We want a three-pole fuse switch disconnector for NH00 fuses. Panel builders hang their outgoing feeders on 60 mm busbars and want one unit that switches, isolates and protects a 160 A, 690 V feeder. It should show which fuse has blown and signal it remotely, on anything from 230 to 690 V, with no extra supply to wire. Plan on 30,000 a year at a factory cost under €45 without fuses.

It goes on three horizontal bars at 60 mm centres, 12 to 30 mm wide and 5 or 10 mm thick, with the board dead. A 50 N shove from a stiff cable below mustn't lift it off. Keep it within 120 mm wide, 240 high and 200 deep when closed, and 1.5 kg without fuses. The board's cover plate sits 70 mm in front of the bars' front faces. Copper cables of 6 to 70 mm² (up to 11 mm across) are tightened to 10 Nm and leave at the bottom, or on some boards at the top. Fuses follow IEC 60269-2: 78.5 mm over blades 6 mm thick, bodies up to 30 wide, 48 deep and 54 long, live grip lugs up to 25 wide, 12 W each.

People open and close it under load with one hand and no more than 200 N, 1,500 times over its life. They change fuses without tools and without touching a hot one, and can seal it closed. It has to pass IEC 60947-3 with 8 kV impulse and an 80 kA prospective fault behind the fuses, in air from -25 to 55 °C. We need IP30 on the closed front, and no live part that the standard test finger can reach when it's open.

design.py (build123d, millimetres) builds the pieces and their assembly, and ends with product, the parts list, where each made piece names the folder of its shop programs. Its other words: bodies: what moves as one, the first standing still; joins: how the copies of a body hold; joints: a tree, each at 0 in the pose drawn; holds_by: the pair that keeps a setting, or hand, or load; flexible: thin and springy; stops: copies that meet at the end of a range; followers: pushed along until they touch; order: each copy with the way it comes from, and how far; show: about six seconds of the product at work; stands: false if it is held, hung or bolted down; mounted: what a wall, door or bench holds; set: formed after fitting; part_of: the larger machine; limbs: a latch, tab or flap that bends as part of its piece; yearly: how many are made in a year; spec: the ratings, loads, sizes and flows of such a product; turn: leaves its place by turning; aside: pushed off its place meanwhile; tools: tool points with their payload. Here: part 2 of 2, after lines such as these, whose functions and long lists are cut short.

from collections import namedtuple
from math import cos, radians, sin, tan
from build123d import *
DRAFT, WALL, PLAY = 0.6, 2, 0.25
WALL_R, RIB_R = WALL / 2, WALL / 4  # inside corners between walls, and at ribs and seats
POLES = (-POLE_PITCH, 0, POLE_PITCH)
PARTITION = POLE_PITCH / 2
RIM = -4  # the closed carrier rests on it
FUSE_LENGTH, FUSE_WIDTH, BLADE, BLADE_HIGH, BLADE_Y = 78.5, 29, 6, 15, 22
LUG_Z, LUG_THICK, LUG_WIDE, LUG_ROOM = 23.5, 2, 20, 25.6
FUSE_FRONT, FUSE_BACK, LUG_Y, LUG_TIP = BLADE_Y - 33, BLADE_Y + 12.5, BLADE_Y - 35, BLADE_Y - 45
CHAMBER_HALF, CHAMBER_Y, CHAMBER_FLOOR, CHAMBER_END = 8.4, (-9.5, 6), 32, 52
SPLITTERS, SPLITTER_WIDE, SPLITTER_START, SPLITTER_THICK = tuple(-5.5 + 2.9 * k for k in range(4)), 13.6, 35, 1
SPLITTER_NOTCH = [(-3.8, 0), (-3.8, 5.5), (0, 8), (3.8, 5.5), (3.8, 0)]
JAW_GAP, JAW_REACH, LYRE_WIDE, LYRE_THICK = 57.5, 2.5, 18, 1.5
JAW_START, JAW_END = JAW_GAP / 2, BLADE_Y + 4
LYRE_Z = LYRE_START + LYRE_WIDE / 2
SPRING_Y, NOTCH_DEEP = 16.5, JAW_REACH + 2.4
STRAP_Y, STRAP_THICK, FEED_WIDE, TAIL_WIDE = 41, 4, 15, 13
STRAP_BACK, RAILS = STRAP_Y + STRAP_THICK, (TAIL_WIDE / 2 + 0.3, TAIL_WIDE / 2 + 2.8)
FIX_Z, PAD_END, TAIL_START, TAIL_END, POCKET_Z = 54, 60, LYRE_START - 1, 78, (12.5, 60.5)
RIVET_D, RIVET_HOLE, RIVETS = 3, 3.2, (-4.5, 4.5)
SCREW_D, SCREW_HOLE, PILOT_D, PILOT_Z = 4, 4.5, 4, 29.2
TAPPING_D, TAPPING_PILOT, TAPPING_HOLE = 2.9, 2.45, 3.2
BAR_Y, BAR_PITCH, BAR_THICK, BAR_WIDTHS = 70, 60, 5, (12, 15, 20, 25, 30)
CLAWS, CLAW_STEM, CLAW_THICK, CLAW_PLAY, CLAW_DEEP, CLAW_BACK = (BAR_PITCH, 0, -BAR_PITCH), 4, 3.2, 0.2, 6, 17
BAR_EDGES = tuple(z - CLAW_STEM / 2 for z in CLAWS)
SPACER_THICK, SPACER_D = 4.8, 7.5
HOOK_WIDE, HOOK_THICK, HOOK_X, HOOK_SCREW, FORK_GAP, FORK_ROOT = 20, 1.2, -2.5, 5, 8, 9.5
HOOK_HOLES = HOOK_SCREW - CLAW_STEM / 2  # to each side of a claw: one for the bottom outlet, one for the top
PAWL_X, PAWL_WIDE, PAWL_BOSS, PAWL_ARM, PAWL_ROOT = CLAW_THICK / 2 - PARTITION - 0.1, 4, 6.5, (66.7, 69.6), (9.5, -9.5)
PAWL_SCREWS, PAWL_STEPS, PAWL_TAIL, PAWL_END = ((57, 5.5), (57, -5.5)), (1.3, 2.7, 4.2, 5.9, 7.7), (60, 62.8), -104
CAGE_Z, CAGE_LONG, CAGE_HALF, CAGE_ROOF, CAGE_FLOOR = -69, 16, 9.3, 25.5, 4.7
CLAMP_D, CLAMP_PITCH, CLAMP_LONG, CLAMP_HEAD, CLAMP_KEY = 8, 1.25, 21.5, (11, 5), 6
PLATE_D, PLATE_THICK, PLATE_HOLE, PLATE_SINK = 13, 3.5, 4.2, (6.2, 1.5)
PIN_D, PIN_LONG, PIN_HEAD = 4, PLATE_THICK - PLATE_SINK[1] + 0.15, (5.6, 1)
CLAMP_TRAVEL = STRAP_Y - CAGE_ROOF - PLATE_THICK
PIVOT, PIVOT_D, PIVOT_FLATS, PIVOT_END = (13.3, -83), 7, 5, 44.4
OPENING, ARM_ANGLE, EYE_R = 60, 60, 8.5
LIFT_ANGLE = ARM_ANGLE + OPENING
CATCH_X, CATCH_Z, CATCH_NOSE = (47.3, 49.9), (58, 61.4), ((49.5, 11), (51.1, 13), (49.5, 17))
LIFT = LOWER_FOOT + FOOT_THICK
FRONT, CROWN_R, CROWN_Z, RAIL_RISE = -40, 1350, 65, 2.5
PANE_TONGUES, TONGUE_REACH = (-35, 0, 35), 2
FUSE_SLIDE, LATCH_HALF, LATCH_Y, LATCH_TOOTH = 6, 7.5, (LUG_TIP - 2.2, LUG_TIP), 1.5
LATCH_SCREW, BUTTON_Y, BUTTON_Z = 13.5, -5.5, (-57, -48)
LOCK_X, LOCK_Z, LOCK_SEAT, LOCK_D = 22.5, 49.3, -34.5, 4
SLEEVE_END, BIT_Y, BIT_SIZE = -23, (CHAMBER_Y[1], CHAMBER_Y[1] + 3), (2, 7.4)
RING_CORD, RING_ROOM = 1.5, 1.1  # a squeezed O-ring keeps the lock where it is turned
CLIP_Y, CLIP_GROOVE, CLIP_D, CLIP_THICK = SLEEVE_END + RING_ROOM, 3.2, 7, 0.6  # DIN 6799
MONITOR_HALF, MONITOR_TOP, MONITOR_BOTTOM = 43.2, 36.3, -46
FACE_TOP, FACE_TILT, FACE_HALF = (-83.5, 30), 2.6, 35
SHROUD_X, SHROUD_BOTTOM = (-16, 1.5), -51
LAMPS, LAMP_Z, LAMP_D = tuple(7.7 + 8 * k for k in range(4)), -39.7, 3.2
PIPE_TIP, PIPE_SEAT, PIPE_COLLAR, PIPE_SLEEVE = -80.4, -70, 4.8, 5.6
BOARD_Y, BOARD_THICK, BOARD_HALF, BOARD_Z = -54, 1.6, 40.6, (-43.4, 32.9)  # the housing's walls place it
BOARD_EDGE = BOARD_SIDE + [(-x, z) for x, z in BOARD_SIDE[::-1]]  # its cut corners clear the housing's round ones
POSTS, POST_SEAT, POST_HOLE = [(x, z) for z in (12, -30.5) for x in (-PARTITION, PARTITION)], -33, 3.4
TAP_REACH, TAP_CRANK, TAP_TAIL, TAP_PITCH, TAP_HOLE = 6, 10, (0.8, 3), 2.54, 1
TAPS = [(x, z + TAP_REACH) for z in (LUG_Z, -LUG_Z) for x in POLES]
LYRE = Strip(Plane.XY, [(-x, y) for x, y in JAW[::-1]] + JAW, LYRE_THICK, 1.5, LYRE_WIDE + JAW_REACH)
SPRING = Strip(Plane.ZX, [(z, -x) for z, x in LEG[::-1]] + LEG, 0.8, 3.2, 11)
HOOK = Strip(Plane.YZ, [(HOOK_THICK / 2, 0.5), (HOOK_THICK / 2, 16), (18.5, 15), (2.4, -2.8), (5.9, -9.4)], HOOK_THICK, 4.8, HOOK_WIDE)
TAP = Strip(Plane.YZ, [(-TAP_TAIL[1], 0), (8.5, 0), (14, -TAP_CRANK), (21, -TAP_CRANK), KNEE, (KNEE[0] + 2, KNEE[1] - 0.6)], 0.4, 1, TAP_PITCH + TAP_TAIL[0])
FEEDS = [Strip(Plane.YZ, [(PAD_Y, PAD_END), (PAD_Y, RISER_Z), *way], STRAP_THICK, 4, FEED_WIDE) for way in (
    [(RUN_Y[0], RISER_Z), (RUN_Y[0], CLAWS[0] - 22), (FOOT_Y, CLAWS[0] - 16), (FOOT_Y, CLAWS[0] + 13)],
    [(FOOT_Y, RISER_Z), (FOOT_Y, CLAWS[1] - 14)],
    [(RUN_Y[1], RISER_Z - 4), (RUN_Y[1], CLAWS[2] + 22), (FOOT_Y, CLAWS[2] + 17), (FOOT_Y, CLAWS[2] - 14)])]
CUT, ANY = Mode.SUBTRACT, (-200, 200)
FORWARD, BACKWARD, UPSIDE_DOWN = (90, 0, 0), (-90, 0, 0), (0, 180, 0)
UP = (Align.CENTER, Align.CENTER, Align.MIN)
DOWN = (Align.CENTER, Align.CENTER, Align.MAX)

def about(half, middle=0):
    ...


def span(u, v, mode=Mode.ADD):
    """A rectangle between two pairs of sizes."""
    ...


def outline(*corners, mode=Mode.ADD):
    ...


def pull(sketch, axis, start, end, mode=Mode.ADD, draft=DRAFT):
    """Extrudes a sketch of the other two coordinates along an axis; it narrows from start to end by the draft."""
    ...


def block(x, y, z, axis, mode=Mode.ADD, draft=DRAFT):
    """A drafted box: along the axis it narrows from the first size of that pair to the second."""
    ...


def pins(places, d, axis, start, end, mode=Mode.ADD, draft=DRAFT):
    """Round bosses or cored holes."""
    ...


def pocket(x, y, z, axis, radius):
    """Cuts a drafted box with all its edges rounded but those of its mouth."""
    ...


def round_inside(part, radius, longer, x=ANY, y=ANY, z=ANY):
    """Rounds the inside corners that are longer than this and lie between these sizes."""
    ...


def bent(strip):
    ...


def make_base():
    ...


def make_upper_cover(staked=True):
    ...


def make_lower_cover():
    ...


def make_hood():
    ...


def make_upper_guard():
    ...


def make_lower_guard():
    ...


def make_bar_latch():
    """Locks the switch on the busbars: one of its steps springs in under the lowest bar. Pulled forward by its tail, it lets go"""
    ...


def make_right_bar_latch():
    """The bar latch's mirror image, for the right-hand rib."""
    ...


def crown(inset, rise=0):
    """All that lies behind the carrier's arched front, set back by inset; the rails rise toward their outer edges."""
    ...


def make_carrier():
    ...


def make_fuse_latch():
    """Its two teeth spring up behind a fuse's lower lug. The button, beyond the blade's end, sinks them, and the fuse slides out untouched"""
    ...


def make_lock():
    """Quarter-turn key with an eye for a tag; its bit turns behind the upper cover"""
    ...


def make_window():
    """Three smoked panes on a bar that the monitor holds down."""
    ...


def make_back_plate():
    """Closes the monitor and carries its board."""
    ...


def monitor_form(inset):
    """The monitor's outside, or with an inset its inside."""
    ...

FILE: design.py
def make_housing():
    with BuildPart() as housing:
        add(monitor_form(0))
        fillet([e for e in housing.edges() if e.center().Z > 0 and e.center().Y < FRONT], 0.7)
        # Shroud round the signal socket; its plug comes with the switchboard's wiring
        with BuildSketch() as shroud:
            outline((-80, MONITOR_BOTTOM + 1), (-79.7, SHROUD_BOTTOM), (BOARD_Y + 2, SHROUD_BOTTOM), (BOARD_Y + 2.2, MONITOR_BOTTOM + 1))
        pull(shroud, "x", *SHROUD_X, draft=0)
        round_inside(housing, RIB_R, 20, z=about(0.8, MONITOR_BOTTOM))
        pocket((SHROUD_X[0] + WALL, SHROUD_X[1] - WALL), (-78, BOARD_Y), (SHROUD_BOTTOM, MONITOR_BOTTOM + 0.3), "z", RIB_R)
        block((SHROUD_X[0] + 2.2, SHROUD_X[1] - 6.5), (BOARD_Y - BOARD_THICK - 12.5, BOARD_Y - 0.5), (MONITOR_BOTTOM - RIB_R, MONITOR_BOTTOM + 3), "z", CUT)  # passes an MC 1,5 plug, 11.1 high
        with BuildPart(mode=CUT) as hollow:
            add(monitor_form(WALL))
            fillet([e for e in hollow.edges() if e.center().Y < FRONT], WALL_R)
        add(crown(-PLAY, RAIL_RISE), mode=CUT)
        # Screw bosses, and sleeves that aim the light pipes at their lamps
        for x, z in POSTS:
            wall = FACE_TOP[0] + WALL + (FACE_TOP[1] - z) * sin(radians(FACE_TILT))
            pins([(x, z)], 6.4, "y", wall - 0.5, BOARD_Y - BOARD_THICK)
            pins([(x, z)], TAPPING_PILOT, "y", BOARD_Y - BOARD_THICK, wall + 0.3, CUT, 0.5)
        round_inside(housing, RIB_R, 5, about(PARTITION + 4), (FACE_TOP[0], PIPE_SEAT), (POSTS[-1][1] - 4, POSTS[0][1] + 4))
        pins(POSTS, 3.8, "y", BOARD_Y - BOARD_THICK, BOARD_Y - BOARD_THICK - 1, CUT, 40)  # lead-ins
        lamps = [(x, LAMP_Z) for x in LAMPS]
        pins(lamps, PIPE_SLEEVE, "y", -79, PIPE_SEAT)
        pins(lamps, LAMP_D + 0.2, "y", PIPE_SEAT, -82, CUT)
        pins(lamps, LAMP_D + 0.6, "y", -82, -79.8, CUT, 0)
    return housing.part


def make_light_pipe():
    """Shut in between its seat in the housing and its lamp."""
    with BuildPart() as pipe:
        Cylinder(LAMP_D / 2 - 0.1, PIPE_SEAT - PIPE_TIP, align=UP)
        chamfer(pipe.edges().sort_by(Axis.Z)[-1], 0.3)
        Cylinder(PIPE_COLLAR / 2, 1.5, align=DOWN)
        Cylinder(LAMP_D / 2, BOARD_Y - BOARD_THICK - PIPE_SEAT - 1.4, align=DOWN)  # ends just over its lamp
    return pipe.part


def make_board():
    with BuildPart() as board:
        with BuildSketch():
            outline(*BOARD_EDGE)
            with Locations(*POSTS):
                Circle(TAPPING_HOLE / 2, mode=CUT)
            with Locations(*TAPS), GridLocations(TAP_PITCH, 0, 2, 1):
                Circle(TAP_HOLE / 2, mode=CUT)
        extrude(amount=BOARD_THICK)
    return board.part


def make_tap():
    """Soldered into the board by two tails and propped by the back plate; a fuse's grip lug, sliding home, bends its tip back by 2.5 mm."""
    with BuildPart() as tap:
        bent(TAP)
        block(about(TAP.wide / 2 - TAP_TAIL[0]), (-TAP_TAIL[1], 0), about(1), "z", CUT, 0)
    return tap.part


def make_lyre():
    """Drawn as it sits on the 6 mm blade of an NH00 fuse; with its spring the empty jaws close to 5."""
    with BuildPart() as lyre:
        bent(LYRE)
        pins([(0, z + JAW_REACH / 2) for z in RIVETS], RIVET_HOLE, "y", 0, -LYRE_THICK, CUT, 0)
        block(about(8), about(SPRING.wide / 2 + 0.2, SPRING_Y - STRAP_Y), (LYRE.wide / 2 - NOTCH_DEEP, LYRE.wide), "z", CUT, 0)
        block(about(8), (JAW_END - STRAP_Y, 0), (-LYRE.wide, JAW_REACH - LYRE.wide / 2), "z", CUT, 0)  # the jaws reach past the foot toward the fuse
    return lyre.part


def make_contact_spring():
    with BuildPart() as spring:
        bent(SPRING)
    return spring.part


def make_feed_strap(pole):
    with BuildPart() as strap:
        bent(FEEDS[pole])
        pins([(0, LYRE_Z + z) for z in RIVETS], RIVET_HOLE, "y", STRAP_Y, STRAP_BACK, CUT, 0)
        pins([(0, FIX_Z)], SCREW_D, "y", STRAP_Y, STRAP_BACK, CUT, 0)
        pins([(0, PILOT_Z)], PILOT_D, "y", STRAP_Y, STRAP_BACK, CUT, 0)  # the die's pilot hole, clear of both contact faces
        pins([(HOOK_X, z) for z in about(HOOK_HOLES, CLAWS[pole])], SCREW_D, "y", BAR_Y - STRAP_THICK, BAR_Y, CUT, 0)
    return strap.part


def make_terminal_strap():
    with BuildPart() as strap:
        block(about(TAIL_WIDE / 2), (STRAP_Y, STRAP_BACK), (-TAIL_END, -TAIL_START), "y", draft=0)
        pins([(0, z - LYRE_Z) for z in RIVETS], RIVET_HOLE, "y", STRAP_Y, STRAP_BACK, CUT, 0)
        pins([(0, -FIX_Z)], SCREW_D, "y", STRAP_Y, STRAP_BACK, CUT, 0)
    return strap.part


def make_bar_hook():
    """Drawn free: a busbar springs its two fingers open by 2 mm over their ramps, and they press it onto the feed strap with about 105 N."""
    with BuildPart() as hook:
        bent(HOOK)
        pins([(0, HOOK_SCREW)], SCREW_HOLE, "y", 0, HOOK_THICK, CUT, 0)
        with BuildSketch() as gap:
            span((0, 20), about(20))
            span((0, HOOK_THICK), (0, FORK_ROOT), CUT)
        pull(gap, "x", *about(FORK_GAP / 2), CUT, 0)
    return hook.part


def make_bar_spacer():
    with BuildPart() as spacer:
        Cylinder(SPACER_D / 2, SPACER_THICK, align=UP)
        Hole(SCREW_D / 2 + 0.15)
    return spacer.part


def make_cage(tapped=True):
    """A closed frame round strap and cable for the 9 kN of 10 Nm; its roof is one screw diameter thick."""
    mouth = STRAP_BACK - CAGE_ROOF
    with BuildPart() as cage:
        with BuildSketch() as frame:
            span(about(CAGE_HALF), (-CLAMP_D, mouth + CAGE_FLOOR))
            fillet(frame.vertices(), 1.5)
            with Locations((0, mouth / 2)):
                RectangleRounded(TAIL_WIDE + 0.6, mouth, 0.5, mode=CUT)
        extrude(amount=CAGE_LONG / 2, both=True)
        if tapped:
            pins([(0, 0)], CLAMP_D, "y", 0, -CLAMP_D, CUT, 0)
    return cage.part


def make_clamp_screw(riveted=True):
    with BuildPart() as screw:
        Cylinder(CLAMP_D / 2, CLAMP_LONG, align=UP)
        with Locations((0, 0, CLAMP_LONG)):
            Cylinder(CLAMP_HEAD[0] / 2, CLAMP_HEAD[1], align=UP)
        with BuildSketch(Plane.XY.offset(CLAMP_LONG + CLAMP_HEAD[1])):
            RegularPolygon(CLAMP_KEY / 2, 6, major_radius=False)
        extrude(amount=1 - CLAMP_HEAD[1], mode=CUT)
        Cylinder(PIN_D / 2, PIN_LONG, align=DOWN)
        with Locations((0, 0, -PIN_LONG)):
            d = PIN_HEAD[0] if riveted else PIN_D
            Cylinder(d / 2, PIN_HEAD[1] * (PIN_HEAD[0] / d) ** 2, align=DOWN)
    return screw.part


def make_pressure_plate():
    """Swivels on the screw's pin, whose riveted head lies sunk in it, so that the plate alone meets the conductor."""
    with BuildPart() as plate:
        Cylinder(PLATE_D / 2, PLATE_THICK, align=DOWN)
        with Locations(Location((0, 0, -PLATE_THICK), UPSIDE_DOWN)):
            CounterBoreHole(PLATE_HOLE / 2, PLATE_SINK[0] / 2, PLATE_SINK[1])
    return plate.part


def make_splitter():
    """Its horns flank the tip of the leaving blade, which draws its arc through the notch."""
    with BuildPart() as splitter:
        with BuildSketch():
            span(about(SPLITTER_WIDE / 2), (0, CHAMBER_END - SPLITTER_START))
            outline(*SPLITTER_NOTCH, mode=CUT)
        extrude(amount=SPLITTER_THICK / 2, both=True)
    return splitter.part


def make_fuse():
    with BuildPart() as fuse:
        with BuildSketch():
            with Locations((0, (FUSE_FRONT + FUSE_BACK) / 2)):
                RectangleRounded(FUSE_WIDTH, FUSE_BACK - FUSE_FRONT, 2.5)
        extrude(amount=LUG_Z - LUG_THICK / 2)
        with BuildSketch(Plane.XY.offset(LUG_Z)):
            span(about(12), (FUSE_FRONT, FUSE_BACK))
            span(about(BLADE / 2), (LUG_Y, FUSE_FRONT))
            span(about(LUG_WIDE / 2), (LUG_TIP, LUG_Y))
        extrude(amount=LUG_THICK / 2, both=True)
        block(about(BLADE / 2), (BLADE_Y - BLADE_HIGH, BLADE_Y), (LUG_Z, FUSE_LENGTH / 2), "z", draft=0)
        mirror(about=Plane.XY)
    return fuse.part


def make_screw(d, length, head, high):
    with BuildPart() as screw:
        Cylinder(head / 2, high, align=UP)
        fillet(screw.edges().sort_by(Axis.Z)[-1], high / 2)
        Cylinder(d / 2, length, align=DOWN)
    return screw.part


def make_o_ring():
    with BuildPart() as ring:
        Torus((LOCK_D + RING_CORD) / 2, RING_CORD / 2)
    return ring.part


def make_clip():
    with BuildPart() as clip:
        with BuildSketch():
            Circle(CLIP_D / 2)
            Circle(CLIP_GROOVE / 2, mode=CUT)
            span((0, CLIP_D), about(1.35), CUT)
        extrude(amount=CLIP_THICK)
    return clip.part


def make_rivet():
    grip = LYRE_THICK + STRAP_THICK
    with BuildPart() as rivet:
        Cylinder(RIVET_D / 2, grip, align=DOWN)
        Cone(2.6, 1, 1.8, align=UP)
        mirror(about=Plane.XY.offset(-grip / 2))
    return rivet.part


def at(x=0, y=0, z=0, turn=(0, 0, 0)):
    """A place in the product, whose lower guard stands at z = 0."""
    return Location((x, y, z + LIFT), turn)


if __name__ == "__main__":
    hood, lyre, spring, rivet, splitter, tap, pipe, fuse = make_hood(), make_lyre(), make_contact_spring(), make_rivet(), make_splitter(), make_tap(), make_light_pipe(), make_fuse()
    tail, cage, clamp, plate, hook, spacer = make_terminal_strap(), make_cage(), make_clamp_screw(), make_pressure_plate(), make_bar_hook(), make_bar_spacer()
    strap_screw, hook_screw, monitor_screw = make_screw(SCREW_D, 6, 8, 3.1), make_screw(SCREW_D, 10, 7, 4), make_screw(TAPPING_D, 32, 5.5, 2.4)
    latch, latch_screw = make_fuse_latch(), make_screw(TAPPING_D, 9.5, 5.5, 2.4)
    contacts = [(x, z, turn) for z, turn in ((LYRE_Z, (0, 0, 0)), (-LYRE_Z, UPSIDE_DOWN)) for x in POLES]
    bars = [(x + HOOK_X, z) for x, z in zip(POLES, BAR_EDGES)]
    assembly = Compound(children=[
        at() * make_base(),  # Base-1
        at() * make_upper_cover(),  # Upper cover-1
        at(turn=UPSIDE_DOWN) * make_lower_cover(),  # Lower cover-1
        at() * hood,  # Terminal hood-1
        at(turn=UPSIDE_DOWN) * hood,  # Terminal hood-2
        at() * make_upper_guard(),  # Upper guard-1
        at(turn=UPSIDE_DOWN) * make_lower_guard(),  # Lower guard-1
        at(POLES[0]) * make_feed_strap(0),  # Feed strap L1-1
        at(POLES[1]) * make_feed_strap(1),  # Feed strap L2-1
        at(POLES[2]) * make_feed_strap(2),  # Feed strap L3-1
        *[at(x) * tail for x in POLES],  # Terminal strap
        *[at(x, STRAP_Y, z, turn) * Pos(Z=-JAW_REACH / 2) * lyre for x, z, turn in contacts],  # Lyre contact
        *[at(x, SPRING_Y, z, turn) * Pos(Z=-JAW_REACH) * spring for x, z, turn in contacts],  # Contact spring
        *[at(x, STRAP_Y - LYRE_THICK, z + dz, FORWARD) * rivet for x, z, _ in contacts for dz in RIVETS],  # Rivet
        *[at(x, STRAP_Y - WALL, FIX_Z, FORWARD) * strap_screw for x in POLES],  # Strap screw
        *[at(x, STRAP_BACK + WALL, -FIX_Z, BACKWARD) * strap_screw for x in POLES],  # Strap screw
        *[at(x, BAR_Y, z) * hook for x, z in bars],  # Bar hook
        *[at(x, BAR_Y + HOOK_THICK, z + HOOK_SCREW, BACKWARD) * spacer for x, z in bars],  # Bar spacer
        *[at(x, BAR_Y + HOOK_THICK + SPACER_THICK, z + HOOK_SCREW, BACKWARD) * hook_screw for x, z in bars],  # Hook screw
        at(PAWL_X) * make_bar_latch(),  # Bar latch-1
        at(-PAWL_X) * make_right_bar_latch(),  # Right bar latch-1
        *[at(side * (PAWL_X - CLAW_THICK + 0.2), y, z, (0, -90 * side, 0)) * latch_screw for side in (1, -1) for y, z in PAWL_SCREWS],  # Latch screw
        *[at(x, CAGE_ROOF, CAGE_Z) * cage for x in POLES],  # Terminal cage
        *[at(x, CAGE_ROOF, CAGE_Z, FORWARD) * clamp for x in POLES],  # Terminal screw
        *[at(x, CAGE_ROOF, CAGE_Z, FORWARD) * plate for x in POLES],  # Pressure plate
        *[at(x, y, SPLITTER_START, FORWARD) * splitter for x in POLES for y in SPLITTERS],  # Splitter plate
        at() * make_carrier(),  # Fuse carrier-1
        *[at(x) * latch for x in POLES],  # Fuse latch
        *[at(x, LATCH_Y[0], LATCH_SCREW, FORWARD) * latch_screw for x in POLES],  # Latch screw
        at(LOCK_X, 0, LOCK_Z) * make_lock(),  # Lock-1
        at(LOCK_X, SLEEVE_END + RING_ROOM / 2, LOCK_Z, BACKWARD) * make_o_ring(),  # Lock ring-1
        at(LOCK_X, CLIP_Y, LOCK_Z, (-90, 0, -90)) * make_clip(),  # Lock clip-1
        at() * make_window(),  # Window-1
        at() * make_back_plate(),  # Back plate-1
        at() * make_housing(),  # Monitor housing-1
        at(0, BOARD_Y, 0, FORWARD) * make_board(),  # Monitor board-1
        *[at(x, PIPE_SEAT, LAMP_Z, FORWARD) * pipe for x in LAMPS],  # Light pipe
        *[at(x, BOARD_Y, z) * tap for x, z in TAPS],  # Voltage tap
        *[at(x, POST_SEAT + WALL, z, BACKWARD) * monitor_screw for x, z in POSTS],  # Monitor screw
        *[at(x) * fuse for x in POLES],  # Fuse link
    ])


def copies(name, *numbers):
    return [f"{name}-{n}" for n in numbers]


def put(names, way, travel):
    return {"put": names, "from": way, "travel": travel}


def contact_steps(strap, n, outward):
    return [{"put": [strap]}, put(copies("Lyre contact", n), FROM_FRONT, 20), put(copies("Rivet", 2 * n - 1, 2 * n), FROM_REAR, 12), put(copies("Contact spring", n), outward, 20)]


FROM_FRONT, FROM_REAR, FROM_ABOVE, FROM_BELOW = [0, -1, 0], [0, 1, 0], [0, 0, 1], [0, 0, -1]
GREY, BLACK, NYLON = "#7d92a5 plastic", "#3a3a3c plastic", "PA6-GF30 V0"
THREE, FOUR, SIX, TWELVE = (range(1, n + 1) for n in (3, 4, 6, 12))
HINGE = {"at": [0, PIVOT[0], PIVOT[1] + LIFT], "axis": [1, 0, 0]}
CATCHES = (("left catch", -1), ("right catch", 1))
CLAMP_TURNS = 360 * CLAMP_TRAVEL / CLAMP_PITCH

product = {
    "name": "3-pole NH00 fuse switch disconnector with fuse monitor",
    "yearly": 30000,
    "pieces": {
        "Base": {"folder": "base", "material": NYLON, "finish": BLACK},
        "Upper cover": {"folder": "upper_cover", "material": NYLON, "finish": BLACK, "set": True},
        "Lower cover": {"folder": "lower_cover", "material": NYLON, "finish": BLACK},
        "Terminal hood": {"folder": "hood", "material": NYLON, "finish": GREY},
        "Upper guard": {"folder": "upper_guard", "material": NYLON, "finish": BLACK},
        "Lower guard": {"folder": "lower_guard", "material": NYLON, "finish": BLACK},
        **{f"Feed strap L{n}": {"folder": f"feed_strap_l{n}", "material": "copper ETP", "finish": "tin"} for n in THREE},
        "Terminal strap": {"folder": "terminal_strap", "material": "copper ETP", "finish": "tin"},
        "Lyre contact": {"folder": "lyre", "material": "copper ETP", "finish": "silver"},
        "Contact spring": {"folder": "contact_spring", "material": "stainless spring steel 301", "finish": "stainless steel", "flexible": True},
        "Bar hook": {"folder": "bar_hook", "material": "stainless spring steel 301", "finish": "stainless steel"},  # a spring, drawn without its bar
        "Bar spacer": {"folder": "bar_spacer", "material": "sintered steel", "finish": "zinc steel"},
        "Bar latch": {"folder": "bar_latch", "material": NYLON, "finish": BLACK},
        "Right bar latch": {"folder": "right_bar_latch", "material": NYLON, "finish": BLACK},
        "Terminal cage": {"folder": "cage", "material": "sintered steel", "finish": "zinc steel",
                          "threads": [{"male": False, "d": CLAMP_D, "pitch": CLAMP_PITCH, "from": [0, 0, 0], "to": [0, -CLAMP_D, 0]}]},
        "Terminal screw": {"folder": "clamp_screw", "material": "bolt steel 23MnB4", "finish": "zinc steel", "set": True,
                           "threads": [{"male": True, "d": CLAMP_D, "pitch": CLAMP_PITCH, "from": [0, 0, 0], "to": [0, 0, CLAMP_LONG - CLAMP_PITCH]}]},
        "Pressure plate": {"folder": "pressure_plate", "material": "bolt steel 23MnB4", "finish": "zinc steel"},
        "Splitter plate": {"folder": "splitter", "material": "steel DC01", "finish": "nickel"},
        "Fuse carrier": {"folder": "carrier", "material": NYLON, "finish": GREY},
        "Fuse latch": {"folder": "fuse_latch", "material": NYLON, "finish": GREY},
        "Lock": {"folder": "lock", "material": NYLON, "finish": GREY},
        "Window": {"folder": "window", "material": "PC V0", "finish": "#241c1c plastic"},  # smoked and see-through
        "Back plate": {"folder": "back_plate", "material": "PC V0", "finish": "clear"},
        "Monitor housing": {"folder": "housing", "material": "PC-ABS V0", "finish": GREY},
        "Monitor board": {"folder": "board", "material": "FR4", "finish": "green"},
        "Light pipe": {"folder": "light_pipe", "material": "PC", "finish": "clear"},
        "Voltage tap": {"folder": "tap", "material": "phosphor bronze", "finish": "tin", "flexible": True},
        "Rivet": {"bought": "RIVET 3x5.5", "material": "copper", "finish": "copper"},  # named by its grip; the blank is 9 long
        "Strap screw": {"bought": "ISO7045 M4x6"},
        "Hook screw": {"bought": "ISO4762 M4x10"},
        "Lock ring": {"bought": "ORING 4x1.5", "material": "rubber FKM"},
        "Lock clip": {"bought": "DIN6799 3.2"},
        "Monitor screw": {"bought": "TAPPING 2.9x32"},
        "Latch screw": {"bought": "TAPPING 2.9x9.5"},
        "Fuse link": {"bought": "NH00 fuse link gG 160 A 690 V, 12 W loss", "material": "ceramic steatite", "finish": "white ceramic", "grams": 170},
    },
    "bodies": {
        "base": ["Base-1"],
        "carrier": ["Fuse carrier-1", "Window-1", "Back plate-1", "Monitor housing-1", "Monitor board-1", *copies("Light pipe", *FOUR), *copies("Voltage tap", *SIX),
                    *copies("Monitor screw", *FOUR), *copies("Fuse latch", *THREE), *copies("Latch screw", 5, 6, 7), *copies("Fuse link", *THREE)],
        "lock": ["Lock-1", "Lock ring-1", "Lock clip-1"],
        **{f"clamp {n}": [f"Terminal screw-{n}", f"Pressure plate-{n}"] for n in THREE},  # the plate swivels on its riveted pin
    },
    "joins": [
        # The hoods' snaps are ramped to pull off by hand; the closed carrier keeps them on
        *[[name, "Base-1", "snap"] for name in ("Upper cover-1", "Lower cover-1", "Upper guard-1", "Lower guard-1", "Terminal hood-1", "Terminal hood-2")],
        *[[f"Contact spring-{n}", f"Lyre contact-{n}", "clamp"] for n in SIX],
        *[["Upper cover-1", f"Splitter plate-{n}", "stake"] for n in TWELVE],
        *[[f"Terminal screw-{n}", f"Pressure plate-{n}", "stake"] for n in THREE],
        *[[f"Voltage tap-{n}", "Monitor board-1", "solder"] for n in SIX],
    ],
    "joints": [
        # The jaws' friction holds the carrier more than its catches do, and fully open it lifts off its pivots
        {"name": "open", "type": "hinge", "on": "base", "moves": "carrier", **HINGE, "range": [0, OPENING], "holds_by": ["Fuse carrier-1", "Base-1"]},
        {"name": "lock", "type": "hinge", "on": "carrier", "moves": "lock", "at": [LOCK_X, LOCK_SEAT, LOCK_Z + LIFT], "axis": [0, -1, 0], "range": [0, 90],
         "holds_by": ["Lock ring-1", "Fuse carrier-1"]},
        *[{"name": f"terminal {n}", "type": "screw", "on": "base", "moves": f"clamp {n}", "at": [x, CAGE_ROOF, CAGE_Z + LIFT], "axis": [0, 1, 0],
           "pitch": CLAMP_PITCH, "range": [0, CLAMP_TURNS]} for n, x in zip(THREE, POLES)],
    ],
    "stops": [
        *[{"joint": "open", "at": end, "between": ["Fuse carrier-1", "Base-1"]} for end in (0, OPENING)],
        *[{"joint": "lock", "at": end, "between": ["Lock-1", "Upper cover-1"]} for end in (0, 90)],
        *[{"joint": f"terminal {n}", "at": 0, "between": [f"Pressure plate-{n}", f"Terminal cage-{n}"]} for n in THREE],
        *[{"joint": f"terminal {n}", "at": CLAMP_TURNS, "between": [f"Pressure plate-{n}", f"Terminal strap-{n}"]} for n in THREE],
    ],
    "limbs": [
        *[{"name": name, "of": "Fuse carrier-1", "box": [[min(46 * side, 52 * side), RIM + 0.5, CATCH_Z[0] - 1], [max(46 * side, 52 * side), 18, CATCH_Z[1] + 1]],
           "at": [48.3 * side, RIM + 0.5, CATCH_Z[0]], "axis": [0, 0, side], "range": [0, 4]} for name, side in CATCHES],
        *[{"name": f"fuse release {n}", "of": f"Fuse latch-{n}", "box": [[-10, -30, -60], [10, 0, LATCH_SCREW - 5]],
           "at": [x, sum(LATCH_Y) / 2, LATCH_SCREW - 5 + LIFT], "axis": [-1, 0, 0], "range": [0, 4]} for n, x in zip(THREE, POLES)],
        {"name": "bar release", "of": "Bar latch-1", "box": [[-1, 55, PAWL_END - 1], [PAWL_BOSS + 1, 80, PAWL_ROOT[1] - 3]],
         "at": [PAWL_X, sum(PAWL_ARM) / 2, PAWL_ROOT[1] - 3 + LIFT], "axis": [-1, 0, 0], "range": [0, 6]},
        {"name": "right bar release", "of": "Right bar latch-1", "box": [[-PAWL_BOSS - 1, 55, PAWL_END - 1], [1, 80, PAWL_ROOT[1] - 3]],
         "at": [-PAWL_X, sum(PAWL_ARM) / 2, PAWL_ROOT[1] - 3 + LIFT], "axis": [-1, 0, 0], "range": [0, 6]},
    ],
    "followers": [{"joint": name, "between": [name, "Base-1", "Terminal hood-1"], "toward": -1} for name, _ in CATCHES],
    "order": [
        {"put": ["Base-1"]}, put(["Lower guard-1"], FROM_REAR, 40),
        {"put": ["Bar latch-1"], "path": [[0, 0, 12], [0, 40, 0]]}, put(copies("Latch screw", 1, 2), [-1, 0, 0], 45),
        {"put": ["Right bar latch-1"], "path": [[0, 0, 12], [0, 40, 0]]}, put(copies("Latch screw", 3, 4), [1, 0, 0], 45),
        *[step for n in THREE for step in (
            {"group": f"box {n}", "steps": [
                {"put": copies("Terminal cage", n)}, put(copies("Terminal screw", n), FROM_FRONT, 15),
                {"put": copies("Pressure plate", n), "path": [[0, 6, 0], [0, 0, -20]]}]},
            {"group": f"outlet {n}", "steps": [*contact_steps(f"Terminal strap-{n}", n + 3, FROM_BELOW), put([f"@box {n}"], FROM_BELOW, 25)]},
            put([f"@outlet {n}"], FROM_FRONT, 60), put(copies("Strap screw", n + 3), FROM_REAR, 20))],
        *[step for n in THREE for step in (
            {"group": f"feed {n}", "steps": [
                *contact_steps(f"Feed strap L{n}-1", n, FROM_ABOVE), *[put(copies(name, n), FROM_REAR, 25) for name in ("Bar hook", "Bar spacer", "Hook screw")]]},
            put([f"@feed {n}"], FROM_REAR, 60), put(copies("Strap screw", n), FROM_FRONT, 50))],
        {"group": "arc chambers", "steps": [{"put": ["Upper cover-1"]}, put(copies("Splitter plate", *TWELVE), FROM_ABOVE, 30)]},
        put(["@arc chambers"], FROM_FRONT, 50), put(["Lower cover-1"], FROM_FRONT, 50),
        put(["Upper guard-1"], FROM_REAR, 40), put(copies("Terminal hood", 1, 2), FROM_FRONT, 60),
        {"group": "carrier", "steps": [
            {"put": ["Monitor housing-1"]}, put(copies("Light pipe", *FOUR), FROM_REAR, 50),
            {"group": "board", "steps": [{"put": ["Monitor board-1"]}, put(copies("Voltage tap", *SIX), FROM_REAR, 10)]},
            put(["@board"], FROM_REAR, 40), put(["Back plate-1"], FROM_REAR, 40),
            {"group": "frame", "steps": [
                {"put": ["Fuse carrier-1"]}, put(copies("Fuse latch", *THREE), FROM_FRONT, 45), put(copies("Latch screw", 5, 6, 7), FROM_FRONT, 30),
                {"put": ["Window-1"], "path": [[0, 0, -TONGUE_REACH - 0.5], [0, -15, 0]]}]},
            put(["@frame"], FROM_REAR, 40), put(copies("Monitor screw", *FOUR), FROM_REAR, 65),
            # The ring is stretched over the lock's bit
            put(["Lock-1"], FROM_FRONT, 50), put(["Lock ring-1"], FROM_REAR, 40), {"put": ["Lock clip-1"], "path": [[0, 0, -8], [0, 40, 0]]},
            {"put": copies("Fuse link", *THREE), "path": [[0, 0, FUSE_SLIDE], [0, 60, 0]], "aside": {f"fuse release {n}": [0, -2, 0] for n in THREE}}]},
        {"put": ["@carrier"], "turn": {**HINGE, "angle": OPENING}, "path": [[0, 50 * cos(radians(LIFT_ANGLE)), 50 * sin(radians(LIFT_ANGLE))]]},
    ],
    "show": [{"move": {"open": OPENING}, "seconds": 1.5}, {"move": {"open": OPENING}, "seconds": 1}, {"move": {"open": 0}, "seconds": 1},
             {"light": True, "seconds": 1}, {"move": {"lock": 90}, "seconds": 1}, {"move": {"lock": 0}, "seconds": 0.5}],
    "stands": False,
    "mounted": ["Base-1"],  # it hangs on the bars by its six claws; each feed strap and its hook also grip a bar
    # For a top outlet the base is turned over: the hooks go in their other holes, the bar latches change ribs, and covers, guards and carrier change ends
    "part_of": "low-voltage switchboard with 60 mm busbars",
    "spec": {
        # IP30 holds for the closed front; the sides are IP20 and the rear is open to the busbars
        "volts": 690, "amps": 160, "hz": 50, "ka": 80, "bil_kv": 8, "watts_lost": 48, "cooling": "AN", "ambient": 55, "ip": 30, "grams": 1720, "size": [105.8, 177.8, 206.2],
        "mates": [["Lyre contact-2", "NH00 base", [0, BLADE_Y, LIFT], FROM_ABOVE], ["Fuse link-2", "NH00 fuse"], ["Bar hook-2", "60 mm busbar system"]],
        "loads": [{"joint": "terminal 2", "newton_metres": 10}],
        "swap": {"pull": FROM_FRONT, "grip": "Fuse carrier-1", "release": "open", "live": True, "tools": False},
    },
}
